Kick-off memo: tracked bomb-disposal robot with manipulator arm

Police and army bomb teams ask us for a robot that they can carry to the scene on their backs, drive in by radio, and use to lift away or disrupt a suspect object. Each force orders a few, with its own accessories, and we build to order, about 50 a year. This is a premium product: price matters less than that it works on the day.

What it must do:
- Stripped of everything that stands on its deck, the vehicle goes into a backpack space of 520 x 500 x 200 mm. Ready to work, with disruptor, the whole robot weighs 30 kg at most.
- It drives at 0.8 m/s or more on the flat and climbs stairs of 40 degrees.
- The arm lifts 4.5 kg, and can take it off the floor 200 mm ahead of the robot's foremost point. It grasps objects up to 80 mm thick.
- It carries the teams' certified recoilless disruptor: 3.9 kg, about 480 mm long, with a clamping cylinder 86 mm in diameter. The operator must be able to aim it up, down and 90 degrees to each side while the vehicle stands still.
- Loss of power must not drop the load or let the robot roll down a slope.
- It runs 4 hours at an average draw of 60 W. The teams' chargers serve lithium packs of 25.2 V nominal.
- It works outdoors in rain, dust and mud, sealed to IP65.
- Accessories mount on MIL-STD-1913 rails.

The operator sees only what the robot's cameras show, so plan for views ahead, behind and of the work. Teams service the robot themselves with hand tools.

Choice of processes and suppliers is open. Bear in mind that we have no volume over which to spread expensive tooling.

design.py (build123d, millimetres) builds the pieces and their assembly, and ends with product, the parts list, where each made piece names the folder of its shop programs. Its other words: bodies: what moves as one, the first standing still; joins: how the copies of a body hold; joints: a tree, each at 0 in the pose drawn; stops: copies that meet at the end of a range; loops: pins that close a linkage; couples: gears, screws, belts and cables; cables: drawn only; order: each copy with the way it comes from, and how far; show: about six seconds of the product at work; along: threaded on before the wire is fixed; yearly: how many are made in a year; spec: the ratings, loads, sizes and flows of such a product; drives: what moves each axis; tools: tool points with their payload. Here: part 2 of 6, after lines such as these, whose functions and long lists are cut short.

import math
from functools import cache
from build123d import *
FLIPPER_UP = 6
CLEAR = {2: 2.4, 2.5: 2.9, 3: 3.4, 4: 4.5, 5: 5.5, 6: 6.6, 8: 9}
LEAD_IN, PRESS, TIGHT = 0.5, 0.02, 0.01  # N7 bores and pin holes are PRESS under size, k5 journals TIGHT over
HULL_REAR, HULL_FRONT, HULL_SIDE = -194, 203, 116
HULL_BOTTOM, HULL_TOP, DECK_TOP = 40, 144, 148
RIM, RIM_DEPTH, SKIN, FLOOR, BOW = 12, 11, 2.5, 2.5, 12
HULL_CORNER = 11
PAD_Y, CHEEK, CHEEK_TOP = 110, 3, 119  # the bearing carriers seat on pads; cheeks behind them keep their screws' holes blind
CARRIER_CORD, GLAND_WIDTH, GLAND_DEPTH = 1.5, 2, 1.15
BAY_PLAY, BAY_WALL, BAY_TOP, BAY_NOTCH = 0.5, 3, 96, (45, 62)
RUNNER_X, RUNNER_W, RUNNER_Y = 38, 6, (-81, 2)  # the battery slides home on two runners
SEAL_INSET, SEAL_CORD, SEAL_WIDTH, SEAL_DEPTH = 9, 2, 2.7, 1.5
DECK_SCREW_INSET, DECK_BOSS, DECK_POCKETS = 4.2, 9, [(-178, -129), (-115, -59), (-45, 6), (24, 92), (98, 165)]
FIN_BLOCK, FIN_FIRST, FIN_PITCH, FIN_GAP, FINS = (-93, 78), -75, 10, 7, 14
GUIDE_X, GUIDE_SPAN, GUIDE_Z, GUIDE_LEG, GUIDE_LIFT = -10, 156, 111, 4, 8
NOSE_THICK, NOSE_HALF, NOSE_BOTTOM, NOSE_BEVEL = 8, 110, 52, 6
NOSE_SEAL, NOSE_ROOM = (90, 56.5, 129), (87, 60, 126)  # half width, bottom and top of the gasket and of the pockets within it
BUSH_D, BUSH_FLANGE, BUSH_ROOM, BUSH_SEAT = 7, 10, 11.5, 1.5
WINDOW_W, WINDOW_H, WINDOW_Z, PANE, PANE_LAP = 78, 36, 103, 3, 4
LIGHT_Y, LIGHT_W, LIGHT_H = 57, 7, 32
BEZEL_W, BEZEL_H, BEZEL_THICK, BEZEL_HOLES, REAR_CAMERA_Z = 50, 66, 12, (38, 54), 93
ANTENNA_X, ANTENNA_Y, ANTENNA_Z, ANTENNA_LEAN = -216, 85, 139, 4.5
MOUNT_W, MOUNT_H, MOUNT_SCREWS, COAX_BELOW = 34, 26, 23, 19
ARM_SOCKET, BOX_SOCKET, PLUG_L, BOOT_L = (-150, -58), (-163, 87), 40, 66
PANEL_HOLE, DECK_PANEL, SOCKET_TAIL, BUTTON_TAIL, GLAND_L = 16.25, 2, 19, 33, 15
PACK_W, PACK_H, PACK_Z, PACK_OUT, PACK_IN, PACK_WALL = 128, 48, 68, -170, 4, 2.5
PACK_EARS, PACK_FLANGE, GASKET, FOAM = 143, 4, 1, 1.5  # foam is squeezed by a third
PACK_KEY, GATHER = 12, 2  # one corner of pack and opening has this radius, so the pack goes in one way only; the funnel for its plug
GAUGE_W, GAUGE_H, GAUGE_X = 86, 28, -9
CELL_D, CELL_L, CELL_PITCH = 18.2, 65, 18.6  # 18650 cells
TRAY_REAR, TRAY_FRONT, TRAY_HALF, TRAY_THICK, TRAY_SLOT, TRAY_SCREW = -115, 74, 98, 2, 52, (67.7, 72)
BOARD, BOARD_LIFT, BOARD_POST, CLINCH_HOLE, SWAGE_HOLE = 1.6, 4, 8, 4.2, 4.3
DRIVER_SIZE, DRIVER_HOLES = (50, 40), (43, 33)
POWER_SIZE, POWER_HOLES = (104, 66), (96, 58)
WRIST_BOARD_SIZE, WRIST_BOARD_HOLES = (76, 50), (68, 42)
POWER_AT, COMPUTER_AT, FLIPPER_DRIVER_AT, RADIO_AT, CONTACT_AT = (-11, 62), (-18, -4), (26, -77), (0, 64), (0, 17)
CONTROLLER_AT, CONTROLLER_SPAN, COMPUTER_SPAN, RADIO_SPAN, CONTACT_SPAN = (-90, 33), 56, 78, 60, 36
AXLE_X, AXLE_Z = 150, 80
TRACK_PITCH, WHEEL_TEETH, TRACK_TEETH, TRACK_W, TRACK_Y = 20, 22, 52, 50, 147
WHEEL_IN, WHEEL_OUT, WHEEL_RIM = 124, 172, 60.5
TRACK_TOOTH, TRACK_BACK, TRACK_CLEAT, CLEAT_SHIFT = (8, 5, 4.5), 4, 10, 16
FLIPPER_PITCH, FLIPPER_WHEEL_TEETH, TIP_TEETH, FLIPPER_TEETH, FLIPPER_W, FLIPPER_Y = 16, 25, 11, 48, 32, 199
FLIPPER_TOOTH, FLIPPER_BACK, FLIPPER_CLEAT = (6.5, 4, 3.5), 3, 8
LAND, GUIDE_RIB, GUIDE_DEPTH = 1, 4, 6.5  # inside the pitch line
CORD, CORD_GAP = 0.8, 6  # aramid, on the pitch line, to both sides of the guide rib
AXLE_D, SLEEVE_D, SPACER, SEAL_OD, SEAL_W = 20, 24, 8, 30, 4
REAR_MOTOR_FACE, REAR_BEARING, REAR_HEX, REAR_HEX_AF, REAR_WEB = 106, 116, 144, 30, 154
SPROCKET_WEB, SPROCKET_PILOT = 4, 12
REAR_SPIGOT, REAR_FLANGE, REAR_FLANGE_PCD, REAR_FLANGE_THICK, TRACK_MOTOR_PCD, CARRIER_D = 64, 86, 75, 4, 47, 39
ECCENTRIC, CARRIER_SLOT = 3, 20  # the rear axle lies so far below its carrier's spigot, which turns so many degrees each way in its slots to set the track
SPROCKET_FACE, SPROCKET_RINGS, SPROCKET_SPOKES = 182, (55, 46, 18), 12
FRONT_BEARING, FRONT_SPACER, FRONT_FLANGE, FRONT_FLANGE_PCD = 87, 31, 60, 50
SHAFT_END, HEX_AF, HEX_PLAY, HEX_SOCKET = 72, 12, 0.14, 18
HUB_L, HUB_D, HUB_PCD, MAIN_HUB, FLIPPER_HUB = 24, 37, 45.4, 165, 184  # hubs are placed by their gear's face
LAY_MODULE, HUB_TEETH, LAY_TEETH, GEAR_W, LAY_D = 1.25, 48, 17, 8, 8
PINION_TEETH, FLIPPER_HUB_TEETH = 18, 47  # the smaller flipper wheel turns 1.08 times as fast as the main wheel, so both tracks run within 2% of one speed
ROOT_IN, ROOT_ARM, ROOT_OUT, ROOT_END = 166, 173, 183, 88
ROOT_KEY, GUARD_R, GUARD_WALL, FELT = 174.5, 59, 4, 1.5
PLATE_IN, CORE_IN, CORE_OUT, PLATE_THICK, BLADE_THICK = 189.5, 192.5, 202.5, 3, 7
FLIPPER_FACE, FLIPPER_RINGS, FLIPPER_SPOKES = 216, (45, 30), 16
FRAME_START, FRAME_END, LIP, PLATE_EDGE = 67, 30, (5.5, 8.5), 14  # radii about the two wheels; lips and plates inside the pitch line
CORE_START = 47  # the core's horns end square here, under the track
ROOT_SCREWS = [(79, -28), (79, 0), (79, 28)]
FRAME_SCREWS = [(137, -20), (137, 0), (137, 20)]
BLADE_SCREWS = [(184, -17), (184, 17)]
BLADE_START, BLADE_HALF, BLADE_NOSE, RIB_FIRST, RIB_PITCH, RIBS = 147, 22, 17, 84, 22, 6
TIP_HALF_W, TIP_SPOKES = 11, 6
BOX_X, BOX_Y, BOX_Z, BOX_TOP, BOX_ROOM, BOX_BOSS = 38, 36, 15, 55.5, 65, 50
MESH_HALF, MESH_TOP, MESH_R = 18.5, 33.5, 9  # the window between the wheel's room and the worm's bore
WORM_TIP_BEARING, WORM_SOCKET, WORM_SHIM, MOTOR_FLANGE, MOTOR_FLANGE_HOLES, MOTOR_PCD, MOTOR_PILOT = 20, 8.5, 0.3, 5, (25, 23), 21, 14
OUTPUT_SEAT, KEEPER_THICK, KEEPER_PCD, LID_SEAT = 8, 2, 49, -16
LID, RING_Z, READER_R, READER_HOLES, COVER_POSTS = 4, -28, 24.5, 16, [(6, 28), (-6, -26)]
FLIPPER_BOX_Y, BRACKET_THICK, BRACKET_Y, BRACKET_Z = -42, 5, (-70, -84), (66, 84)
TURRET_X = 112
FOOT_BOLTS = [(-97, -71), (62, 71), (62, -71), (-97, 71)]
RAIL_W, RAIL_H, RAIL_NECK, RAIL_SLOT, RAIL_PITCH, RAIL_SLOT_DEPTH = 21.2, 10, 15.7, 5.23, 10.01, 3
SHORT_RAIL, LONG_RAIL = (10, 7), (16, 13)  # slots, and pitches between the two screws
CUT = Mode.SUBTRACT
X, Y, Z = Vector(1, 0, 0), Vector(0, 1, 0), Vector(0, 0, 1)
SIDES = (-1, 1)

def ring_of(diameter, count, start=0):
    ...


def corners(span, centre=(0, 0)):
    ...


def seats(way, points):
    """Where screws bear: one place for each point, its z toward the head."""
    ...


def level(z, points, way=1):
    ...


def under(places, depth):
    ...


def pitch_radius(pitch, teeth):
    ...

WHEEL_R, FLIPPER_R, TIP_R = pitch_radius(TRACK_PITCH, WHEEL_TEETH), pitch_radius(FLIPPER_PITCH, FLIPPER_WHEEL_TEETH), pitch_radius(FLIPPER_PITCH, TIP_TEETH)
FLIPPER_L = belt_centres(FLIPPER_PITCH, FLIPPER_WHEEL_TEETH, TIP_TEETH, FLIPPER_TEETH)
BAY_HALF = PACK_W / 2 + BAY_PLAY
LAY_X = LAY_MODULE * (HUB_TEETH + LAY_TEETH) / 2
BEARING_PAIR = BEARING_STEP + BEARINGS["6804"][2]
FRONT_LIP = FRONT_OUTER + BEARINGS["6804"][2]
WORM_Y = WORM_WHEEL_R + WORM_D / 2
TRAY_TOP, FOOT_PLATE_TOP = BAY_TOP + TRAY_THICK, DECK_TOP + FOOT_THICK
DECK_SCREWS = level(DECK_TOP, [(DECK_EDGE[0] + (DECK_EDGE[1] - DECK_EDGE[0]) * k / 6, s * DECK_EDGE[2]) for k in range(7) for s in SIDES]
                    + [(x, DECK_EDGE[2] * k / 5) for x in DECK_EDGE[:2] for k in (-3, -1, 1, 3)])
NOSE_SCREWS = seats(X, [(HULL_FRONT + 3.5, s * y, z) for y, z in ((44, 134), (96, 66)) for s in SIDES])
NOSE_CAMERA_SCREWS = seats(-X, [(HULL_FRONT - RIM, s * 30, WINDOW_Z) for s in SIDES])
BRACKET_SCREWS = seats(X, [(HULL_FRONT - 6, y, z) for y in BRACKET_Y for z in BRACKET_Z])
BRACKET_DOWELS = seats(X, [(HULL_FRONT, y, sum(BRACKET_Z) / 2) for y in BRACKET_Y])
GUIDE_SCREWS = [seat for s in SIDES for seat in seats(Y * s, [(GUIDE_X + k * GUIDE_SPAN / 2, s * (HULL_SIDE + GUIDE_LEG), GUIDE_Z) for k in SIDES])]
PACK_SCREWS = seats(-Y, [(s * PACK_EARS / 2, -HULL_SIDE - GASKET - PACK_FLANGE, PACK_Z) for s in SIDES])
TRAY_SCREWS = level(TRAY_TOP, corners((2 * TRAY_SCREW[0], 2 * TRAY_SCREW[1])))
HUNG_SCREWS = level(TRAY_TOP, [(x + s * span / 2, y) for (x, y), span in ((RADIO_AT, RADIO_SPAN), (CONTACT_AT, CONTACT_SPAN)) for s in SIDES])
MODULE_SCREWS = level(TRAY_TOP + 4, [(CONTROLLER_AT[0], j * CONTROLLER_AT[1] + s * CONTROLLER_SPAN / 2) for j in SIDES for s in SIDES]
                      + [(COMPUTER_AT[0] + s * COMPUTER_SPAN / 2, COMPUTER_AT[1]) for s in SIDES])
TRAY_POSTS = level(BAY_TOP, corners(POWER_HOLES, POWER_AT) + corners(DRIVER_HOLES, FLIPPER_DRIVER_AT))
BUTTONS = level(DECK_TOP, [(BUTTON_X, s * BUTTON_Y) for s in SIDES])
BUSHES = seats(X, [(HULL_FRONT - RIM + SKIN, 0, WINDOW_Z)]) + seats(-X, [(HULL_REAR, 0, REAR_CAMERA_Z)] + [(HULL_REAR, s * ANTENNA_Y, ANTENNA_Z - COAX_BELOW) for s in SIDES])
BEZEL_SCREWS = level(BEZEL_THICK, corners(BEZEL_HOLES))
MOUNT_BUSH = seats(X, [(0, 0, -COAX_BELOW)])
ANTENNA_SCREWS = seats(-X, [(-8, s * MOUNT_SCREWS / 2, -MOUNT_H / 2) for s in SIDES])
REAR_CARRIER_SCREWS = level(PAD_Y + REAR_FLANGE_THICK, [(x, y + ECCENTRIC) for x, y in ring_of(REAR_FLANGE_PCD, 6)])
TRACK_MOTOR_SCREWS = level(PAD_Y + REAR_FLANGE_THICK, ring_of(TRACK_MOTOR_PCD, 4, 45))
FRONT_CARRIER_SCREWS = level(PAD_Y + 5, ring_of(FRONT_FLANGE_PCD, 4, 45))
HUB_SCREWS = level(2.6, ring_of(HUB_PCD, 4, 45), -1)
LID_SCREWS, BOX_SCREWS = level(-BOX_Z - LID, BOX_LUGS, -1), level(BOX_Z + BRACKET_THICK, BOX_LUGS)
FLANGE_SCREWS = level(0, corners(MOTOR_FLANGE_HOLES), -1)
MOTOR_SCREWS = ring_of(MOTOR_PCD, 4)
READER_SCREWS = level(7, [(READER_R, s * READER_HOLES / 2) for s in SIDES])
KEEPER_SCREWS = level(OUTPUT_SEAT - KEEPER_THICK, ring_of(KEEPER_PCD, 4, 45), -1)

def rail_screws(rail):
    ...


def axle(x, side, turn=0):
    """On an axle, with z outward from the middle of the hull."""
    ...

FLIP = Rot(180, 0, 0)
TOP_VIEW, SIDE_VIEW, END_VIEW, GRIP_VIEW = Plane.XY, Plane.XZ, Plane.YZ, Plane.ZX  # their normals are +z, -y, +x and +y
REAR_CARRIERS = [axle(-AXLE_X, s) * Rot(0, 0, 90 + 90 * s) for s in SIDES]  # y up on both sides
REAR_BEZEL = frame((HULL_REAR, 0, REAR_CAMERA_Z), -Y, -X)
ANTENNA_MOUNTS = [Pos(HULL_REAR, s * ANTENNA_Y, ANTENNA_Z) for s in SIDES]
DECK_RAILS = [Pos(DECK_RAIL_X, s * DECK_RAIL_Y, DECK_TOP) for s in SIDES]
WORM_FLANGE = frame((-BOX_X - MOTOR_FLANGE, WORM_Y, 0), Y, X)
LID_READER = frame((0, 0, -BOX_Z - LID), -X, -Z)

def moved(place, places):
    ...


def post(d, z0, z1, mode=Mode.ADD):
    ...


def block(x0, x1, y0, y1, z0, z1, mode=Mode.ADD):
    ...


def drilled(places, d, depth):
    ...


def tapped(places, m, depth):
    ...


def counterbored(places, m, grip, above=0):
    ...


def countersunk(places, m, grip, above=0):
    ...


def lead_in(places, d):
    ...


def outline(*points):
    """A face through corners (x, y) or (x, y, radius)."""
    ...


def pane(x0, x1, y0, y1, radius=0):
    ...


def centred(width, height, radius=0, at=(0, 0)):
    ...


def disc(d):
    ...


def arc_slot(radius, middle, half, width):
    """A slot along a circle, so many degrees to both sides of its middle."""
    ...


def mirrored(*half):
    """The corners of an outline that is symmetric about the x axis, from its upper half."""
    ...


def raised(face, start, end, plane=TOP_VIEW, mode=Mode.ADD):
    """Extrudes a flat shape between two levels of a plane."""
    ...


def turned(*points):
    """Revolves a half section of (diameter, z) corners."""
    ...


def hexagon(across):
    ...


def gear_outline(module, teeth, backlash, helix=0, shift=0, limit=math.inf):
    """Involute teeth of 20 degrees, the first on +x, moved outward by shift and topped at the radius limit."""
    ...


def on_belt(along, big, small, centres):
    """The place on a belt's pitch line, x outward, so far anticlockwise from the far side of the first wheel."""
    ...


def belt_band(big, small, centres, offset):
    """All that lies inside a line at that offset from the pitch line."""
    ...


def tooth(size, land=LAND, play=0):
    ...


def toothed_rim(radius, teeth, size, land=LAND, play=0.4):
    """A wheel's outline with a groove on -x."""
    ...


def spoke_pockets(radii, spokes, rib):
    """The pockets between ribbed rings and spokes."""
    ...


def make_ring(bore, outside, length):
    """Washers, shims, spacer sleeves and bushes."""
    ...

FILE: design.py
# ==== hull
def seal_path(width):
    """A band of that width along the deck seal."""
    edges = [pane(HULL_REAR + d, HULL_FRONT - d, d - HULL_SIDE, HULL_SIDE - d, HULL_CORNER + RIM - d) for d in (SEAL_INSET - width / 2, SEAL_INSET + width / 2)]
    return edges[0] - edges[1]


def make_hull():
    rear, front, side, under_rim = HULL_REAR + RIM, HULL_FRONT - RIM, HULL_SIDE - RIM, HULL_TOP - RIM_DEPTH
    behind = outline((HULL_REAR - 20, 0), (-FIN_BLOCK[1], 0), (-FIN_BLOCK[1], BAY_TOP + 4, 8), (FIN_BLOCK[0], BAY_TOP + 4, 4), (FIN_BLOCK[0], under_rim, 8), (HULL_REAR - 20, under_rim))
    ahead = pane(FIN_BLOCK[1], HULL_FRONT + 20, 0, under_rim, 8)
    wide, low, high = NOSE_ROOM
    cheeks = [[(s * (AXLE_X - flange / 2 - 2 * CHEEK), side, HULL_CORNER), (s * (AXLE_X - flange / 2), side - CHEEK, CHEEK), (end, side - CHEEK, HULL_CORNER)]
              for s, flange, end in zip(SIDES, (REAR_FLANGE, FRONT_FLANGE), (rear, front))]
    with BuildPart() as hull:
        raised(outline((HULL_REAR, HULL_TOP), (HULL_REAR, HULL_BOTTOM + BOW), (HULL_REAR + BOW, HULL_BOTTOM), (HULL_FRONT - BOW, HULL_BOTTOM),
                       (HULL_FRONT, HULL_BOTTOM + BOW), (HULL_FRONT, HULL_TOP)), -HULL_SIDE, HULL_SIDE, SIDE_VIEW)
        # motor room, battery bay and flipper room; the cross walls thicken for the tray's screws
        raised(pane(rear, front, -side, side, HULL_CORNER), CHEEK_TOP, HULL_TOP, mode=CUT)
        raised(outline(*mirrored(*cheeks[0][::-1], *cheeks[1])), BAY_TOP, CHEEK_TOP, mode=CUT)
        raised(pane(-BAY_HALF, BAY_HALF, -side, side, HULL_CORNER), HULL_BOTTOM + FLOOR, BAY_TOP, mode=CUT)
        for cheek, s in zip(cheeks, SIDES):
            thin, thick = s * (BAY_HALF + BAY_WALL), s * (2 * TRAY_SCREW[0] - BAY_HALF)
            room = mirrored((thin, 52, HULL_CORNER), (thick, 64, HULL_CORNER), (thick, side, HULL_CORNER), *cheek)
            raised(outline(*room), HULL_BOTTOM + FLOOR, BAY_TOP, mode=CUT)
        raised(Sketch([pane(s * RUNNER_X - RUNNER_W / 2, s * RUNNER_X + RUNNER_W / 2, *RUNNER_Y, 2.5) for s in SIDES]), HULL_BOTTOM + FLOOR, PACK_Z - PACK_H / 2 - BAY_PLAY)
        block(-2 * BAY_HALF, 2 * BAY_HALF, -BAY_NOTCH[0], BAY_NOTCH[0], BAY_NOTCH[1], BAY_TOP, CUT)
        raised(seal_path(SEAL_WIDTH), HULL_TOP - SEAL_DEPTH, HULL_TOP, mode=CUT)
        # sides: relieved round the axles, finned over the bay
        for s, carrier in zip(SIDES, REAR_CARRIERS):
            face, skin = s * HULL_SIDE, s * (side + SKIN)
            for relief, pad in ((behind, Pos(-AXLE_X, AXLE_Z + ECCENTRIC) * disc(REAR_FLANGE - 1)), (ahead, Pos(AXLE_X, AXLE_Z) * disc(FRONT_FLANGE + 2))):
                raised(relief, s * PAD_Y, face, SIDE_VIEW, CUT)
                raised(relief - pad, skin, face, SIDE_VIEW, CUT)
            fins = [pane(x - FIN_GAP / 2, x + FIN_GAP / 2, BAY_TOP + 3, under_rim - 1, FIN_GAP / 2 - 0.2) for x in range(FIN_FIRST, FIN_FIRST + FINS * FIN_PITCH, FIN_PITCH)]
            raised(Sketch(fins), skin, face, SIDE_VIEW, CUT)
            for bore, spigot, depth in ((carrier * Pos(0, ECCENTRIC, PAD_Y), REAR_SPIGOT, 21), (axle(AXLE_X, s) * Pos(0, 0, PAD_Y), CARRIER_D, PAD_Y - side + CHEEK)):
                drilled([bore], spigot, depth)
                drilled([bore], spigot + 2 * GLAND_WIDTH, GLAND_DEPTH)
            tapped(under(moved(carrier, REAR_CARRIER_SCREWS), REAR_FLANGE_THICK) + under(moved(axle(AXLE_X, s), FRONT_CARRIER_SCREWS), 5), 4, 6.3)
            raised(pane(2 * s, 74 * s, 44, 95, 8), -HULL_SIDE, -side - SKIN, SIDE_VIEW, CUT)
        raised(pack_section(-BAY_PLAY), side - RIM, HULL_SIDE, SIDE_VIEW, CUT)
        tapped(under(GUIDE_SCREWS, GUIDE_LEG) + under(PACK_SCREWS, GASKET + PACK_FLANGE), 4, 8)
        # ends: pockets for the nose camera and for lightness
        raised(Sketch([pane(-62, 62, low, high, 6), pane(65, wide, low, high, 6), pane(-wide, -65, 91, high, 6)]), front + SKIN, HULL_FRONT, END_VIEW, CUT)
        for s in SIDES:
            raised(pane(27 * s, 66 * s, 55, under_rim, 6), HULL_REAR, rear - SKIN, END_VIEW, CUT)
            raised(pane(69 * s, 94 * s, 55, ANTENNA_Z - MOUNT_H - 2, 6), HULL_REAR, rear - SKIN, END_VIEW, CUT)
        tapped(under(NOSE_SCREWS, 3.5), 4, 7.5)
        counterbored(BRACKET_SCREWS, 4, RIM - 6, 6)
        drilled(BRACKET_DOWELS, 4 - PRESS, RIM)
        drilled(under(NOSE_CAMERA_SCREWS, SKIN), CLEAR[3], -SKIN)
        tapped(moved(REAR_BEZEL, under(BEZEL_SCREWS, BEZEL_THICK)), 3, 9)
        for mount in ANTENNA_MOUNTS:
            tapped(moved(mount, under(ANTENNA_SCREWS, 8)), 4, 9)
        drilled(BUSHES, BUSH_D, RIM + 1)
        drilled(BUSHES, BUSH_ROOM, BUSH_SEAT)
        tapped(under(DECK_SCREWS, DECK_TOP - HULL_TOP), 4, 7.5)
        tapped(under(TRAY_SCREWS, TRAY_THICK), 3, 7)
    return hull.part


def make_deck_seal():
    with BuildPart() as seal:
        path = pane(HULL_REAR + SEAL_INSET, HULL_FRONT - SEAL_INSET, SEAL_INSET - HULL_SIDE, HULL_SIDE - SEAL_INSET, HULL_CORNER + RIM - SEAL_INSET).outer_wire()
        with BuildSketch(Plane(path @ 0, z_dir=path % 0)):
            Circle(SEAL_CORD / 2)
        sweep(path=path)
    return seal.part


def make_deck():
    foot = level(DECK_TOP, [(TURRET_X + x, y) for x, y in FOOT_BOLTS])
    rails = [rail * seat for rail in DECK_RAILS for seat in under(rail_screws(SHORT_RAIL), RAIL_H - RAIL_SLOT_DEPTH)]
    with BuildPart() as deck:
        raised(pane(HULL_REAR, HULL_FRONT, -HULL_SIDE, HULL_SIDE, 3), HULL_TOP, DECK_TOP)
        raised(Sketch([pane(x0, x1, -100, 100, 11) for x0, x1 in DECK_POCKETS]), HULL_TOP, DECK_TOP - DECK_PANEL, mode=CUT)
        for places, d in ((foot, 14), (rails, 10)):
            with Locations(*places):
                post(d, -1, HULL_TOP - DECK_TOP - DECK_BOSS)
        tapped(foot, 6, 8.5)
        tapped(rails, 4, 6.5)
        drilled(DECK_SCREWS, CLEAR[4], 4)
        drilled(BUTTONS + level(DECK_TOP, [ARM_SOCKET, BOX_SOCKET]), PANEL_HOLE, DECK_PANEL)
    return deck.part


def nose_seal_path(width):
    half, low, high = NOSE_SEAL
    outer, inner = (pane(-half - d, half + d, low - d, high + d, 6 + d) for d in (width / 2, -width / 2))
    return outer - inner


def make_nose_gasket():
    with BuildPart() as gasket:
        raised(nose_seal_path(3), HULL_FRONT + GASKET - FOAM, HULL_FRONT + GASKET, END_VIEW)
    return gasket.part


def make_nose():
    face = HULL_FRONT + NOSE_THICK
    with BuildPart() as nose:
        block(HULL_FRONT, face, -NOSE_HALF, NOSE_HALF, NOSE_BOTTOM, HULL_TOP)
        chamfer(nose.faces().sort_by(Axis.X)[-1].edges(), NOSE_BEVEL)
        raised(centred(WINDOW_W, WINDOW_H, 3.5, (0, WINDOW_Z)), HULL_FRONT, face, END_VIEW, CUT)
        raised(centred(WINDOW_W + 2 * PANE_LAP + 0.6, WINDOW_H + 2 * PANE_LAP + 0.6, 4, (0, WINDOW_Z)), HULL_FRONT, HULL_FRONT + PANE, END_VIEW, CUT)
        for s in SIDES:
            raised(pane(3 * s, (NOSE_ROOM[0] - 1) * s, NOSE_ROOM[1], 73, 3.5), HULL_FRONT, face - 2.5, END_VIEW, CUT)
        raised(nose_seal_path(3.6), HULL_FRONT, HULL_FRONT + GASKET, END_VIEW, CUT)
        raised(centred(WINDOW_W + 18, WINDOW_H + 14, 4, (0, WINDOW_Z)), face - 2, face, END_VIEW, CUT)
        for s in SIDES:
            raised(centred(LIGHT_W + 0.1, LIGHT_H + 0.1, 3.3, (s * LIGHT_Y, WINDOW_Z)), HULL_FRONT, face, END_VIEW, CUT)
            for y0, y1 in ((69, 82), (86, 101)):
                raised(pane(s * y0, s * y1, 76, 128, 3.5), face - 4, face, END_VIEW, CUT)
        counterbored(NOSE_SCREWS, 4, 3.5, NOSE_THICK)
    return nose.part


def make_nose_window():
    with BuildPart() as window:
        raised(centred(WINDOW_W + 2 * PANE_LAP, WINDOW_H + 2 * PANE_LAP, 4), 0, PANE)
    return window.part


def make_nose_camera():
    with BuildPart() as camera:
        raised(centred(74, 34, 3), 0, 9)
        post(12, 8, 9, CUT)
        drilled(level(0, [(s * 30, 0) for s in SIDES], -1), 3, 7)
    return camera.part


@cache
def make_light_bar():
    with BuildPart() as light:
        raised(centred(LIGHT_W, LIGHT_H, 3.3), -3, NOSE_THICK - 1.5)
        raised(centred(LIGHT_W + 2, LIGHT_H + 3, 3.3), -3, 0)
    return light.part


@cache
def make_bezel():
    with BuildPart() as bezel:
        raised(centred(BEZEL_W, BEZEL_H, 6), 0, BEZEL_THICK)
        raised(centred(26.4, 26.4, 3.2), 0, 8, mode=CUT)
        post(24, 0, BEZEL_THICK, CUT)
        for s in SIDES:
            raised(centred(22, 7, 3.3, (0, s * 23)), BEZEL_THICK - 3, BEZEL_THICK, mode=CUT)
            raised(Sketch([centred(28, 14, 3.3, (0, s * 23)), centred(7, 44, 3.3, (s * 19, 0))]), 0, BEZEL_THICK - 5, mode=CUT)
        drilled(BEZEL_SCREWS, CLEAR[3], BEZEL_THICK)
    return bezel.part


@cache
def make_camera():
    with BuildPart() as camera:
        raised(centred(26, 26, 3.2), 0, 8)
        post(23.6, 8, 9.5)
    return camera.part


@cache
def make_antenna_mount():
    stud = ANTENNA_X - HULL_REAR
    with BuildPart() as mount:
        raised(outline(*mirrored((0, MOUNT_W / 2), (stud - 11, MOUNT_W / 2, 11))), -MOUNT_H, 0)
        drilled(level(0, [(stud, 0)]), 12, 10)  # M12 x 1
        drilled(level(0, [(stud, 0)]), 11, COAX_BELOW + 3.5)
        drilled(MOUNT_BUSH, BUSH_D, -stud)
        drilled(MOUNT_BUSH, BUSH_ROOM, BUSH_SEAT)
        counterbored(ANTENNA_SCREWS, 4, 8, 26)
    return mount.part


@cache
def make_antenna_base():
    with BuildPart() as base:
        turned((0, -8), (12, -8), (12, 0), (18, 0), (18, 8), (16, 9), (16, 32), (0, 32))
    return base.part


@cache
def make_antenna_stem():
    with BuildPart() as stem:
        turned((0, 32), (14, 32), (14, 62), (12, 62), (12, 85), (13, 85), (13, 91), (11, 93), (0, 93))
    return stem.part


@cache
def make_antenna_nut():
    with BuildPart() as nut:
        turned((12, 62), (16, 62), (18, 64), (18, 83), (16, 85), (12, 85))
    return nut.part


@cache
def make_antenna_whip():
    with BuildPart() as whip:
        with BuildPart(mode=Mode.PRIVATE) as rod:
            turned((0, -3), (10, -3), (14, 8), (13, 50), (6, 210, 2.9), (0, 210))
        add(Pos(0, 0, 93) * Rot(0, -ANTENNA_LEAN, 0) * rod.part)
        block(-20, 20, -20, 20, 80, 93, CUT)
    return whip.part


# ==== battery: y runs into the hull
def pack_section(inset, key=PACK_KEY):
    w, h, radius = PACK_W / 2 - inset, PACK_H / 2 - inset, max(4 - inset, 1.5)
    return Pos(0, PACK_Z) * outline((-w, -h, radius), (w, -h, max(key - inset, 1.5)), (w, h, radius), (-w, h, radius))


def pack_flange():
    w, h, ear = PACK_W / 2 + 4, PACK_H / 2 + 4, PACK_EARS / 2 + 6.5
    half = [(w, h, 4), (w, 16, 4), (ear, 6, 4)]
    return Pos(0, PACK_Z) * outline(*mirrored(*((-x, z, r) for x, z, r in reversed(half)), *half))


def make_battery_case():
    with BuildPart() as case:
        raised(pack_section(0), -PACK_IN, HULL_SIDE + GASKET, SIDE_VIEW)
        raised(pack_section(0, key=4), HULL_SIDE + GASKET, -PACK_OUT, SIDE_VIEW)
        chamfer(case.faces().sort_by(Axis.Y)[0].edges(), 1)
        raised(pack_flange(), HULL_SIDE + GASKET, HULL_SIDE + GASKET + PACK_FLANGE, SIDE_VIEW)
        raised(pack_section(PACK_WALL), -PACK_IN, -PACK_OUT - 4, SIDE_VIEW, CUT)
        raised(centred(GAUGE_W + 0.6, GAUGE_H + 0.6, 3, (GAUGE_X, PACK_Z)), -PACK_OUT - 1.5, -PACK_OUT, SIDE_VIEW, CUT)
        drilled(seats(-Y, [(GAUGE_X, PACK_OUT, PACK_Z)]), 5, 4)
        drilled(PACK_SCREWS, 8.2, PACK_FLANGE)
    return case.part


def make_battery_cap():
    with BuildPart() as cap:
        raised(pack_section(0), -PACK_IN - 2, -PACK_IN, SIDE_VIEW)
        chamfer(cap.faces().sort_by(Axis.Y)[-1].edges(), 1.5)
        raised(pack_section(PACK_WALL + 0.2) - pack_section(2 * PACK_WALL), -PACK_IN, 6 - PACK_IN, SIDE_VIEW)
        raised(centred(24.4, 10.4, 2, (0, PACK_Z)), -PACK_IN - 2, -PACK_IN, SIDE_VIEW, CUT)
    return cap.part


def make_battery_plug():
    with BuildPart() as plug:
        raised(centred(24, 10, 2, (0, PACK_Z)), -PACK_IN - 13, -PACK_IN, SIDE_VIEW)
        chamfer(plug.faces().sort_by(Axis.Y)[-1].edges(), 1)
        raised(centred(30, 16, 2, (0, PACK_Z)), -PACK_IN, 4 - PACK_IN, SIDE_VIEW)
    return plug.part


def make_cell_pack():
    places = [((k - 2.5) * CELL_PITCH, PACK_Z + s * CELL_PITCH / 2) for k in range(6) for s in SIDES]
    start = -PACK_OUT - 4
    with BuildPart() as pack:
        for row, count in enumerate((12, 9)):
            end = start - row * (CELL_L + 3)
            raised(Sketch([Pos(place) * disc(CELL_D) for place in places[:count]]), end - CELL_L - 3, end - 3, SIDE_VIEW)
        for row in range(3):
            end = start - row * (CELL_L + 3)
            raised(pack_section(PACK_WALL + 0.2), end - 3, end, SIDE_VIEW)
        raised(centred(90, 34, 2, (0, PACK_Z)), start - 2 * CELL_L - 15, start - 2 * CELL_L - 9, SIDE_VIEW)  # protection board
    return pack.part


def make_gauge():
    with BuildPart() as gauge:
        raised(centred(GAUGE_W, GAUGE_H, 3), 0, 1.2)
        raised(centred(18, 18, 2, (-28, 0)), 1.2, 1.8)
        raised(Sketch([centred(4.5, 18, 0.5, (6 * k, 0)) for k in range(-1, 5)]), 1.2, 1.6)
    return gauge.part


def make_battery_gasket():
    with BuildPart() as gasket:
        raised(pack_flange() - pack_section(-0.3), HULL_SIDE + GASKET - FOAM, HULL_SIDE + GASKET, SIDE_VIEW)
        drilled(PACK_SCREWS, 8.2, 2 * PACK_FLANGE)
    return gasket.part


# ==== electronics
def make_tray():
    with BuildPart() as tray:
        raised(pane(TRAY_REAR, TRAY_FRONT, -TRAY_HALF, TRAY_HALF, 8), BAY_TOP, TRAY_TOP)
        raised(centred(16, 70, 7, (TRAY_SLOT, 48)), BAY_TOP, TRAY_TOP, mode=CUT)
        windows = [pane(-58, -4, -90, -34, 6), pane(-46, 10, -26, 6, 6), pane(30, 62, -52, 4, 6), pane(-21, 21, 32, 90, 6), pane(-56, -39, 40, 84, 6),
                   centred(30, 28, 5, FLIPPER_DRIVER_AT)] + [pane(-106, -78, 72 * s, 90 * s, 6) for s in SIDES]
        raised(Sketch(windows + [centred(28, 40, 6, (CONTROLLER_AT[0], s * CONTROLLER_AT[1])) for s in SIDES]), BAY_TOP, TRAY_TOP, mode=CUT)
        drilled(TRAY_SCREWS + HUNG_SCREWS, CLEAR[3], TRAY_THICK)
        drilled(under(TRAY_POSTS, -TRAY_THICK) + under(MODULE_SCREWS, 4), CLINCH_HOLE, TRAY_THICK)
    return tray.part


@cache
def make_board(size, holes, d=3.2):
    with BuildPart() as board:
        raised(centred(*size, 2), 0, BOARD)
        drilled(level(BOARD, corners(holes)), d, BOARD)
    return board.part


def make_driver_board():
    return make_board(DRIVER_SIZE, DRIVER_HOLES)


def make_power_board():
    return make_board(POWER_SIZE, POWER_HOLES)


def make_wrist_board():
    return make_board(WRIST_BOARD_SIZE, WRIST_BOARD_HOLES, SWAGE_HOLE)


@cache
def make_module(span, width, height):
    """A cased unit that stands on two feet."""
    with BuildPart() as module:
        raised(centred(span - 8, width, 2), 2.5, height)
        for s in SIDES:
            raised(centred(12, 16, 2, (s * (span / 2 - 2), 0)), 0, 4)
        for k in range(-2, 3):
            block(8 - span / 2, span / 2 - 8, k * width / 6 - 1.5, k * width / 6 + 1.5, height - 3, height, CUT)
        drilled(level(4, [(s * span / 2, 0) for s in SIDES]), CLEAR[3], 4)
    return module.part


def make_radio():
    with BuildPart() as radio:
        raised(centred(RADIO_SPAN + 10, 40, 3), -24, 0)
        drilled(level(0, [(s * RADIO_SPAN / 2, 0) for s in SIDES]), 3, 8)
    return radio.part


def make_contact_block():
    mouth = SIDE_VIEW.offset(8) * centred(24.4 + 2 * GATHER, 10.4 + 2 * GATHER, 2 + GATHER, (0, PACK_Z - BAY_TOP))
    throat = centred(24.4, 10.4, 2, (0, PACK_Z - BAY_TOP))
    with BuildPart() as contacts:
        raised(centred(CONTACT_SPAN + 8, 16, 2), PACK_Z - BAY_TOP - 10, 0)
        raised(throat, -1, 8, SIDE_VIEW, CUT)
        loft([mouth, SIDE_VIEW.offset(8 - 1.5 * GATHER) * throat], mode=CUT)
        drilled(level(0, [(s * CONTACT_SPAN / 2, 0) for s in SIDES]), 3, 8)
    return contacts.part


# ==== tracks: x from the first wheel to the second
def make_cord(big, small, centres, width):
    """One of the two bands that a track is moulded round."""
    with BuildPart() as cord:
        raised(belt_band(big, small, centres, CORD / 2) - belt_band(big, small, centres, -CORD / 2), 0, (width - CORD_GAP) / 2)
    return cord.part


def cord_places(width):
    return Pos(0, 0, -width / 2), Pos(0, 0, CORD_GAP / 2)


@cache
def make_main_cord():
    return make_cord(WHEEL_R, WHEEL_R, 2 * AXLE_X, TRACK_W)


@cache
def make_flipper_cord():
    return make_cord(FLIPPER_R, TIP_R, FLIPPER_L, FLIPPER_W)


def make_belt(pitch, teeth, wheels, centres, width, size, back, cleat, shift, turn, cord):
    """Inner teeth, a guide rib between them, and a cleat for every second tooth."""
    big, small = (pitch_radius(pitch, n) for n in wheels)
    start, half = big * math.radians(turn), width / 2
    with BuildPart(mode=Mode.PRIVATE) as bar:
        raised(outline(*mirrored((back / 2, cleat / 3), (cleat, cleat / 6))), -half, half)
        for s in SIDES:
            raised(outline((back + 1, s * half), (cleat + 1, s * half), (cleat + 1, s * (half - 4))), -cleat, cleat, SIDE_VIEW, CUT)
    with BuildPart() as belt:
        raised(belt_band(big, small, centres, back) - belt_band(big, small, centres, -LAND), -half, half)
        raised(belt_band(big, small, centres, 0) - belt_band(big, small, centres, -GUIDE_DEPTH), -GUIDE_RIB / 2, GUIDE_RIB / 2)
        raised(Sketch([on_belt(start + k * pitch, big, small, centres) * tooth(size) for k in range(teeth)]), -half, half)
        with Locations(*(on_belt(shift + k * pitch, big, small, centres) for k in range(0, teeth, 2))):
            add(bar.part)
        if cord:
            with Locations(*cord_places(width)):
                add(make_cord(big, small, centres, width), mode=CUT)
    return belt.part


@cache
def make_main_track(cord=True):
    return make_belt(TRACK_PITCH, TRACK_TEETH, (WHEEL_TEETH, WHEEL_TEETH), 2 * AXLE_X, TRACK_W, TRACK_TOOTH, TRACK_BACK, TRACK_CLEAT, CLEAT_SHIFT, FLIPPER_UP, cord)


@cache
def make_flipper_track(cord=True):
    return make_belt(FLIPPER_PITCH, FLIPPER_TEETH, (FLIPPER_WHEEL_TEETH, TIP_TEETH), FLIPPER_L, FLIPPER_W, FLIPPER_TOOTH, FLIPPER_BACK, FLIPPER_CLEAT, 0, 0, cord)


@cache
def make_track_guide():
    """Carries the track's upper run, and is raised in its slots until it touches it; y is outward from the hull's side."""
    half, top, foot, reach = GUIDE_SPAN / 2 + 5, HULL_TOP, GUIDE_Z - GUIDE_LIFT - 5, TRACK_Y - HULL_SIDE - GUIDE_RIB
    with BuildPart() as guide:
        raised(outline((-half, top - 6), (half, top - 6), (half, top - 3), (half - 14, top), (14 - half, top), (-half, top - 3)), -reach, 0, SIDE_VIEW)
        for s in SIDES:
            x = s * GUIDE_SPAN / 2
            raised(outline((x - 5, top - 6), (x - 5, foot, 4.5), (x + 5, foot, 4.5), (x + 5, top - 6)), -GUIDE_LEG, 0, SIDE_VIEW)
            raised(centred(CLEAR[4], GUIDE_LIFT + CLEAR[4], 2.2, (x, GUIDE_Z - GUIDE_LIFT / 2)), -GUIDE_LEG, 0, SIDE_VIEW, CUT)
            raised(outline((0, top - 6), (0, GUIDE_Z + 8), (GUIDE_LEG, GUIDE_Z + 8), (reach, top - 6)), x - 5 * s, x - 2 * s, END_VIEW)
    return guide.part


def rib_groove(radius, middle):
    raised(disc(2 * radius) - disc(2 * (radius - GUIDE_DEPTH - 0.5)), middle - GUIDE_RIB / 2 - 0.5, middle + GUIDE_RIB / 2 + 0.5, mode=CUT)


# ==== rear drive
@cache
def make_rear_carrier():
    """An eccentric: turning it in its slots moves the axle 1 mm each way, and going on by one screw 3 mm, which lets the track off or takes up 6 mm of it."""
    lip, face, centre = REAR_BEARING + BEARING_PAIR, PAD_Y + REAR_FLANGE_THICK, Pos(0, ECCENTRIC)
    with BuildPart() as carrier:
        with Locations(centre):
            post(REAR_SPIGOT - 0.05, REAR_MOTOR_FACE, PAD_Y)
            chamfer(carrier.faces().sort_by(Axis.Z)[0].edges(), LEAD_IN)
            post(REAR_FLANGE, PAD_Y, face)
        turned((0, face), (CARRIER_D, face), (CARRIER_D, lip + 4.5), (CARRIER_D - 1, lip + 5), (0, lip + 5))
        post(32, REAR_MOTOR_FACE, lip, CUT)  # 6804 seats, H7
        post(SEAL_OD, lip, lip + 5, CUT)
        lead_in(level(REAR_MOTOR_FACE, [(0, 0)], -1), 32)
        lead_in(level(lip + 5, [(0, 0)]), SEAL_OD)
        raised(Sketch([centre * arc_slot(REAR_FLANGE_PCD / 2, 60 * k, CARRIER_SLOT, CLEAR[4]) for k in range(6)]), PAD_Y, face, mode=CUT)
        raised(Sketch([centre * Pos(notch) * disc(6) for notch in ring_of(REAR_FLANGE, 6, 30)]), PAD_Y, face, mode=CUT)  # for a hook spanner
        drilled(TRACK_MOTOR_SCREWS, CLEAR[4], face - REAR_MOTOR_FACE)
    return carrier.part


@cache
def make_rear_axle():
    """The washer seats on its pilot, so the screw doesn't bear on the wheel's nylon."""
    end, shoulder, corner, seat, tip = REAR_BEARING - 3.5, REAR_BEARING + BEARING_PAIR, REAR_HEX_AF + 4, AXLE_D + TIGHT, REAR_WEB + SPROCKET_WEB
    with BuildPart() as shaft:
        turned((0, end), (AXLE_D - 1, end), (seat, end + LEAD_IN), (seat, REAR_BEARING - 1.3), (19, REAR_BEARING - 1.3), (19, REAR_BEARING),  # DIN 471 groove
               (seat, REAR_BEARING), (seat, shoulder), (SLEEVE_D, shoulder), (SLEEVE_D, REAR_HEX), (corner, REAR_HEX), (corner, REAR_WEB), (SPROCKET_PILOT, REAR_WEB),
               (SPROCKET_PILOT, tip), (0, tip))
        raised(disc(corner + 2) - hexagon(REAR_HEX_AF), REAR_HEX, REAR_WEB, mode=CUT)
        post(12.03, end, end + 22, CUT)
        block(0, 7.8, -2.02, 2.02, end, end + 19, CUT)  # DIN 6885 keyway
        tapped(level(tip, [(0, 0)]), 8, 16.5)
    return shaft.part


@cache
def make_sprocket():
    outer, middle, inner = SPROCKET_RINGS
    web = REAR_WEB + SPROCKET_WEB
    with BuildPart() as wheel:
        raised(toothed_rim(WHEEL_R, WHEEL_TEETH, TRACK_TOOTH), WHEEL_IN, WHEEL_OUT)
        rib_groove(WHEEL_R, TRACK_Y)
        post(2 * WHEEL_RIM, web, WHEEL_OUT, CUT)
        post(2 * outer, web, SPROCKET_FACE)
        raised(spoke_pockets([(outer - 3, middle + 1.5), (middle - 1.5, inner)], SPROCKET_SPOKES, 3), web - 1, SPROCKET_FACE, mode=CUT)
        post(22, web, SPROCKET_FACE, CUT)
        raised(disc(2 * inner - 4) - disc(27), SPROCKET_FACE - 12, SPROCKET_FACE, mode=CUT)
        drilled(level(web, ring_of(REAR_FLANGE_PCD, SPROCKET_SPOKES, 180 / SPROCKET_SPOKES)), 14, SPROCKET_WEB)  # a key reaches the carrier's screws through them
        post(54, WHEEL_IN, REAR_HEX + 0.5, CUT)
        raised(spoke_pockets([(WHEEL_RIM, 27)], SPROCKET_SPOKES // 2, 3), WHEEL_IN, REAR_WEB, mode=CUT)
        raised(hexagon(REAR_HEX_AF + 0.4), REAR_HEX, REAR_WEB, mode=CUT)
        post(SPROCKET_PILOT + 0.4, REAR_WEB, web, CUT)
    return wheel.part


# ==== front axle
@cache
def make_front_carrier():
    """Its nose reaches into the wheel, so that the two bearings stand 38 apart."""
    start, face, end = FRONT_BEARING - 3, PAD_Y + 5, FRONT_LIP + 5
    with BuildPart() as carrier:
        turned((33, start), (CARRIER_D - 1, start), (CARRIER_D - 0.05, start + LEAD_IN), (CARRIER_D - 0.05, PAD_Y), (FRONT_FLANGE, PAD_Y), (FRONT_FLANGE, face),
               (CARRIER_D, face), (CARRIER_D, end - LEAD_IN), (CARRIER_D - 1, end), (SEAL_OD + 1, end), (SEAL_OD, end - LEAD_IN), (SEAL_OD, FRONT_LIP),
               (32, FRONT_LIP), (32, FRONT_BEARING),  # 6804 seats, H7
               (33.7, FRONT_BEARING), (33.7, FRONT_BEARING - 1.3), (32, FRONT_BEARING - 1.3), (32, start + LEAD_IN))  # DIN 472 groove
        drilled(FRONT_CARRIER_SCREWS, CLEAR[4], 5)
    return carrier.part


def drive_hexagon(play):
    return Rot(0, 0, 30) * hexagon(HEX_AF + play)


@cache
def make_half_shaft():
    end = FLIPPER_HUB + HUB_L - 0.5
    with BuildPart() as shaft:
        turned((0, SHAFT_END), (SLEEVE_D, SHAFT_END), (SLEEVE_D, FRONT_BEARING), (AXLE_D, FRONT_BEARING), (AXLE_D, end - LEAD_IN), (AXLE_D - 1, end), (0, end))
        raised(drive_hexagon(HEX_PLAY), SHAFT_END, SHAFT_END + HEX_SOCKET, mode=CUT)
        post(HEX_AF, SHAFT_END, SHAFT_END + HEX_SOCKET + 2, CUT)
        drilled([seats(Y * s, [(0, s * SLEEVE_D / 2, SHAFT_END + 6)])[0] for s in SIDES], 4, SLEEVE_D / 2)  # M4
        raised(pane(-3, 3, ROOT_KEY - 7, ROOT_KEY + 7, 3), AXLE_D / 2 - 3.5, AXLE_D, END_VIEW, CUT)  # DIN 6885 keyway
        tapped(level(end, [(0, 0)]), 8, 13)
    return shaft.part


def make_cross_shaft():
    half = SHAFT_END + HEX_SOCKET - 2
    with BuildPart() as shaft:
        raised(drive_hexagon(0), -half, half)
    return shaft.part


def make_inner_spacer(length=SPACER):
    return make_ring(AXLE_D + 0.05, SLEEVE_D - 0.2, length)


def make_outer_spacer(length=SPACER):
    return make_ring(29, 31.9, length)


def make_front_inner_spacer():
    return make_inner_spacer(FRONT_SPACER)


def make_front_outer_spacer():
    return make_outer_spacer(FRONT_SPACER)


def make_root_spacer():
    return make_inner_spacer(3)


@cache
def make_sleeve():
    length = MAIN_HUB - HUB_L - FRONT_LIP
    with BuildPart() as sleeve:
        turned((AXLE_D + 0.05, 0), (SLEEVE_D - 1, 0), (SLEEVE_D, 1), (SLEEVE_D, length), (AXLE_D + 0.05, length))
    return sleeve.part


@cache
def make_gear_hub(teeth=HUB_TEETH):
    shoulder = HUB_L - BEARING_PAIR
    with BuildPart() as hub:
        raised(gear_outline(LAY_MODULE, teeth, 0.1), 0, GEAR_W)
        turned((0, GEAR_W), (HUB_D, GEAR_W), (HUB_D, HUB_L - LEAD_IN), (HUB_D - 1, HUB_L), (0, HUB_L))
        post(29, 0, shoulder, CUT)
        post(32 - PRESS, shoulder, HUB_L, CUT)  # 6804 seat, N7
        lead_in(level(HUB_L, [(0, 0)]), 32 - PRESS)
        drilled(HUB_SCREWS, 3.2, GEAR_W)
        drilled(under(HUB_SCREWS, -2.6), 6, 2.6)
    return hub.part


def make_flipper_hub():
    return make_gear_hub(FLIPPER_HUB_TEETH)


def hub_seat(place):
    """The bore for a gear hub, its screws, and the lip that holds its outer bearing."""
    with Locations(place):
        post(HUB_D + 0.3, 0, HUB_L, CUT)
        post(28.5, 0, HUB_L + 10, CUT)
    drilled(moved(place, under(HUB_SCREWS, GEAR_W - 2.6)), 2.2, 9)


@cache
def make_front_wheel():
    web, gear = MAIN_HUB - HUB_L, MAIN_HUB - GEAR_W
    with BuildPart() as wheel:
        raised(toothed_rim(WHEEL_R, WHEEL_TEETH, TRACK_TOOTH), WHEEL_IN, WHEEL_OUT)
        rib_groove(WHEEL_R, TRACK_Y)
        post(2 * WHEEL_RIM, gear, WHEEL_OUT - 2, CUT)
        post(2 * (LAY_X + 14), gear, WHEEL_OUT, CUT)  # the felt runs on this lip
        raised(disc(2 * WHEEL_RIM) - disc(54), gear - 2, gear, mode=CUT)
        post(CARRIER_D + 3, WHEEL_IN, web - 3, CUT)
        raised(spoke_pockets([(WHEEL_RIM, 27)], SPROCKET_SPOKES, 2.5), web, gear, mode=CUT)
        raised(spoke_pockets([(WHEEL_RIM, 23.5)], SPROCKET_SPOKES, 2.5), WHEEL_IN, web - 3, mode=CUT)
        hub_seat(Pos(0, 0, MAIN_HUB) * FLIP)
    return wheel.part

@cache
def make_flipper_wheel():
    outer, inner = FLIPPER_RINGS
    rim, gear, lip = LAY_X + 14, FLIPPER_HUB + GEAR_W, FLIPPER_HUB + HUB_L + 3
    with BuildPart() as wheel:
        raised(toothed_rim(FLIPPER_R, FLIPPER_WHEEL_TEETH, FLIPPER_TOOTH), FLIPPER_HUB, FLIPPER_FACE)
        rib_groove(FLIPPER_R, FLIPPER_Y)
        post(2 * rim, FLIPPER_HUB, gear, CUT)
        raised(disc(2 * rim) - disc(54), gear, gear + 5, mode=CUT)
        raised(spoke_pockets([(rim, outer + 1.25), (outer - 1.25, inner + 1.25)], FLIPPER_SPOKES, 2.5), gear + 8, FLIPPER_FACE, mode=CUT)
        raised(spoke_pockets([(inner - 1.25, 19)], FLIPPER_SPOKES, 2.5), lip, FLIPPER_FACE, mode=CUT)
        post(31.5, lip, FLIPPER_FACE, CUT)
        hub_seat(Pos(0, 0, FLIPPER_HUB))
    return wheel.part


@cache
def make_hub_cap():
    start, face = FLIPPER_HUB + HUB_L, FLIPPER_FACE + 1
    with BuildPart() as cap:
        turned((CLEAR[8], start), (SLEEVE_D, start), (SLEEVE_D, start + 4), (30, start + 4), (30, face - 1), (28, face), (15, face), (15, face - 4), (CLEAR[8], face - 4))
    return cap.part


@cache
def make_lay_shaft():
    """Its journal is the race of two needle bearings."""
    start, groove = MAIN_HUB - GEAR_W, FLIPPER_HUB + GEAR_W + 0.1
    with BuildPart() as shaft:
        raised(gear_outline(LAY_MODULE, LAY_TEETH, 0.1), start, MAIN_HUB)
        turned((0, MAIN_HUB), (14, MAIN_HUB), (14, ROOT_IN - 0.1), (LAY_D, ROOT_IN - 0.1), (LAY_D, groove), (6, groove), (6, groove + 0.8),  # DIN 6799 groove
               (LAY_D, groove + 0.8), (LAY_D, groove + 2), (LAY_D - 1, groove + 2.5), (0, groove + 2.5))
        block(3.2, 5, -5, 5, ROOT_OUT + 0.1, groove + 3, CUT)
    return shaft.part


def lay_bore():
    return disc(LAY_D + 0.03) - pane(3.23, 5, -5, 5)


@cache
def make_lay_pinion():
    with BuildPart() as pinion:
        raised(gear_outline(LAY_MODULE, PINION_TEETH, 0.1), FLIPPER_HUB, FLIPPER_HUB + GEAR_W)
        post(14, ROOT_OUT + 0.1, FLIPPER_HUB)
        raised(lay_bore(), ROOT_OUT, FLIPPER_HUB + GEAR_W, mode=CUT)
    return pinion.part


# ==== flipper
def root_outline(grow=0):
    return outline(*mirrored((-19 - grow, 17 + 0.85 * grow, 16 + grow), (ROOT_END, 36 + grow, 6)))


@cache
def make_flipper_root():
    with BuildPart() as root:
        raised(root_outline(), ROOT_ARM, PLATE_IN)
        raised(disc(2 * FRAME_START), ROOT_OUT, PLATE_IN, mode=CUT)
        raised(outline(*mirrored((-18, 16.5, 15), (LAY_X + 10, 10, 9))), ROOT_IN, ROOT_ARM)
        raised(Sketch([pane(GUARD_R + 2, 74, 9 * s, 28 * s, 3.5) for s in SIDES]), ROOT_ARM, ROOT_ARM + 7, mode=CUT)
        raised(outline(*mirrored((16, 18, 3.5), (50, 24.5, 3.5), (50, 10, 3.5), (31, 10, 3.5))), ROOT_OUT - 7, ROOT_OUT, mode=CUT)
        post(AXLE_D + 0.03, ROOT_IN, ROOT_OUT, CUT)
        lead_in(level(ROOT_IN, [(0, 0)], -1), AXLE_D + 0.03)
        block(0, 12.8, -3.02, 3.02, ROOT_IN, ROOT_OUT, CUT)  # DIN 6885 keyway
        drilled(level(ROOT_OUT, [(LAY_X, 0)]), 12 - PRESS, ROOT_OUT - ROOT_IN)  # HK0808 seats, R7
        tapped(level(PLATE_IN, ROOT_SCREWS), 4, 10)
    return root.part


@cache
def make_gear_guard():
    """With a felt ring on each face it closes the room between the two wheels, in which the gears run in grease."""
    with BuildPart() as guard:
        raised(disc(2 * GUARD_R) - (disc(2 * (GUARD_R - GUARD_WALL)) - root_outline(1.8)) - root_outline(0.15), ROOT_ARM, ROOT_OUT)
    return guard.part


def make_felt_ring():
    return make_ring(2 * (GUARD_R - GUARD_WALL), 2 * GUARD_R - 1, FELT)


def flipper_band(inset):
    """The flipper's outline between its wheels, so far inside the pitch line."""
    band = belt_band(FLIPPER_R, TIP_R, FLIPPER_L, -inset) & pane(0, FLIPPER_L, -FLIPPER_R, FLIPPER_R)
    return band - disc(2 * FRAME_START) - Pos(FLIPPER_L, 0) * disc(2 * FRAME_END)


@cache
def make_flipper_plate():
    with BuildPart() as plate:
        raised(flipper_band(PLATE_EDGE), 0, PLATE_THICK)
        windows = [outline((104, 3.5 * s, 5), (130, 3.5 * s, 5), (130, 23 * s, 7), (87, 29 * s, 4)) for s in SIDES]
        windows += [outline((86, -15, 2), (98, 0, 2), (86, 15, 2)), pane(BLADE_START + 3, 200, -10, 10, 4)]
        raised(Sketch(windows), 0, PLATE_THICK, mode=CUT)
        drilled(level(PLATE_THICK, ROOT_SCREWS + FRAME_SCREWS + BLADE_SCREWS), CLEAR[4], PLATE_THICK)
    return plate.part


@cache
def make_flipper_core():
    inside, outside = FLIPPER_HUB, 2 * FLIPPER_Y - FLIPPER_HUB
    with BuildPart() as core:
        raised(flipper_band(LIP[0]), CORE_IN, CORE_OUT)
        raised(flipper_band(LIP[0]) - flipper_band(LIP[1]), inside, outside)
        ribs = Sketch([centred(2.5, 2 * FLIPPER_R, 0, (RIB_FIRST + k * RIB_PITCH, 0)) for k in range(RIBS)])
        raised((flipper_band(LIP[0]) - flipper_band(PLATE_EDGE - 0.4)) & ribs, inside + 2, outside - 2)
        raised(flipper_band(0) - flipper_band(GUIDE_DEPTH + 0.7), FLIPPER_Y - GUIDE_RIB / 2 - 0.5, FLIPPER_Y + GUIDE_RIB / 2 + 0.5, mode=CUT)
        block(0, CORE_START, -FLIPPER_R, FLIPPER_R, inside, outside, CUT)
        raised(outline(*mirrored((85.5, 32, 3), (130.5, 25, 3))), CORE_IN, CORE_OUT, mode=CUT)
        block(BLADE_START - 3, FLIPPER_L, -BLADE_HALF - 0.2, BLADE_HALF + 0.2, CORE_OUT - BLADE_THICK, CORE_OUT, CUT)
        raised(pane(BLADE_START + 3, 200, -10, 10, 4), CORE_IN, CORE_OUT, mode=CUT)
        drilled(level(CORE_OUT, ROOT_SCREWS + FRAME_SCREWS + BLADE_SCREWS), 8.4, CORE_OUT - CORE_IN)  # for the spacers, which take the screws' force
    return core.part


@cache
def make_blade():
    """Slides in the core to tension the belt."""
    start = CORE_OUT - BLADE_THICK
    with BuildPart() as blade:
        raised(outline(*mirrored((BLADE_START, BLADE_HALF, 2), (196, BLADE_HALF, 10), (FLIPPER_L + BLADE_NOSE, BLADE_NOSE - 2, BLADE_NOSE - 2.5))), start, CORE_OUT)
        raised(Sketch([centred(11, CLEAR[4], 2.2, place) for place in BLADE_SCREWS]), start, CORE_OUT, mode=CUT)
        grooves = Sketch([centred(42, 6.4, 3.1, (175, 5 * s)) for s in SIDES])
        raised(grooves, start, start + 2, mode=CUT)
        raised(grooves, CORE_OUT - 2, CORE_OUT, mode=CUT)
        drilled(level(CORE_OUT, [(FLIPPER_L, 0)]), 22 - PRESS, BLADE_THICK)  # 608 seat, N7
    return blade.part


@cache
def make_tip_axle():
    half = BLADE_THICK / 2 + TIP_HALF_W - 2.7
    with BuildPart() as shaft:
        post(8, -half, half)
        for s in SIDES:
            block(3.2, 5, -5, 5, s * (BLADE_THICK / 2 + 1), s * half, CUT)
            tapped(level(s * half, [(0, 0)], s), 4, 8)
    return shaft.part


@cache
def make_tip_wheel():
    """One of the two halves that run on either side of the blade."""
    start = BLADE_THICK / 2 + 0.5
    face = start + TIP_HALF_W
    with BuildPart() as wheel:
        raised(toothed_rim(TIP_R, TIP_TEETH, FLIPPER_TOOTH), start, face)
        post(12, BLADE_THICK / 2, start)
        raised(spoke_pockets([(20.5, 9.5)], TIP_SPOKES, 2.5), start + 2.5, face, mode=CUT)
        post(13, face - 3, face, CUT)
        post(8.3, 0, start + 0.7, CUT)
        raised(disc(8.3) - pane(3.35, 5, -5, 5), 0, face, mode=CUT)
    return wheel.part


# ==== worm box of flippers, turret and elbow
def box_outline(grow=0):
    x, y, top = BOX_X + grow, BOX_Y + grow, BOX_TOP + grow
    return outline((-x, top, 2 + grow), (-x, -y, 22 + grow), (x, -y, 22 + grow), (x, 23, 12 + grow), (x - 7.5, top - 2.5, 7 + grow))


@cache
def make_worm_box():
    seat, mouth = OUTPUT_SEAT, seats(-X, [(-BOX_X, WORM_Y, 0)])
    with BuildPart() as box:
        raised(box_outline(), -BOX_Z, BOX_Z)
        post(BOX_BOSS - 0.05, BOX_Z, BOX_Z + BRACKET_THICK)
        post(BOX_ROOM, -BOX_Z, seat, CUT)
        raised(pane(-MESH_HALF, MESH_HALF, 0, MESH_TOP, MESH_R), -BOX_Z, seat, mode=CUT)  # leaves blunt edges where the two bores cross
        post(41, seat, seat + 8, CUT)  # crossed roller seat, H7
        post(35, seat + 8, BOX_Z + BRACKET_THICK, CUT)
        lead_in(level(-BOX_Z, [(0, 0)], -1), BOX_ROOM)
        lead_in(level(seat, [(0, 0)], -1), 41)
        tapped(under(KEEPER_SCREWS, KEEPER_THICK), 2.5, 4.8)
        drilled(mouth, 24, 7)  # 7901 seat, H7
        drilled(mouth, 22, BOX_X + WORM_TIP_BEARING + 7)  # 708 seat, H7
        drilled(mouth, 16, BOX_X + WORM_TIP_BEARING + 8)
        tapped(under(LID_SCREWS, LID) + under(BOX_SCREWS, BRACKET_THICK), 4, 9)
        tapped(moved(WORM_FLANGE, under(FLANGE_SCREWS, MOTOR_FLANGE)), 3, 6)
    return box.part


@cache
def make_keeper_ring():
    with BuildPart() as keeper:
        raised(disc(KEEPER_PCD + 9) - disc(37.5), OUTPUT_SEAT - KEEPER_THICK, OUTPUT_SEAT)
        countersunk(KEEPER_SCREWS, 2.5, KEEPER_THICK)
    return keeper.part


@cache
def make_box_lid():
    face = -BOX_Z - LID
    with BuildPart() as lid:
        raised(box_outline(), face, -BOX_Z)
        turned((61, -BOX_Z), (BOX_ROOM - 0.05, -BOX_Z), (BOX_ROOM - 0.05, 2 - BOX_Z), (61, 2 - BOX_Z))
        post(38, LID_SEAT - 8.5, face)
        post(32 - PRESS, LID_SEAT - 7, -BOX_Z, CUT)  # 6804 seat, N7
        post(28, LID_SEAT - 8.5, face, CUT)
        lead_in(level(-BOX_Z, [(0, 0)]), 32 - PRESS)
        countersunk(LID_SCREWS, 4, LID)
        drilled(moved(LID_READER, under(READER_SCREWS, 7)), 2.5, LID)  # M2.5
        drilled(level(face, COVER_POSTS, -1), 3, LID)  # M3
    return lid.part


@cache
def make_motor_flange():
    with BuildPart() as flange:
        raised(centred(32, 2 * BOX_Z, 2), 0, MOTOR_FLANGE)
        post(MOTOR_PILOT, 0, MOTOR_FLANGE, CUT)
        post(18, MOTOR_FLANGE - 0.5, MOTOR_FLANGE, CUT)
        drilled(FLANGE_SCREWS, CLEAR[3], MOTOR_FLANGE)
        countersunk(level(MOTOR_FLANGE, MOTOR_SCREWS), 3, MOTOR_FLANGE)
    return flange.part
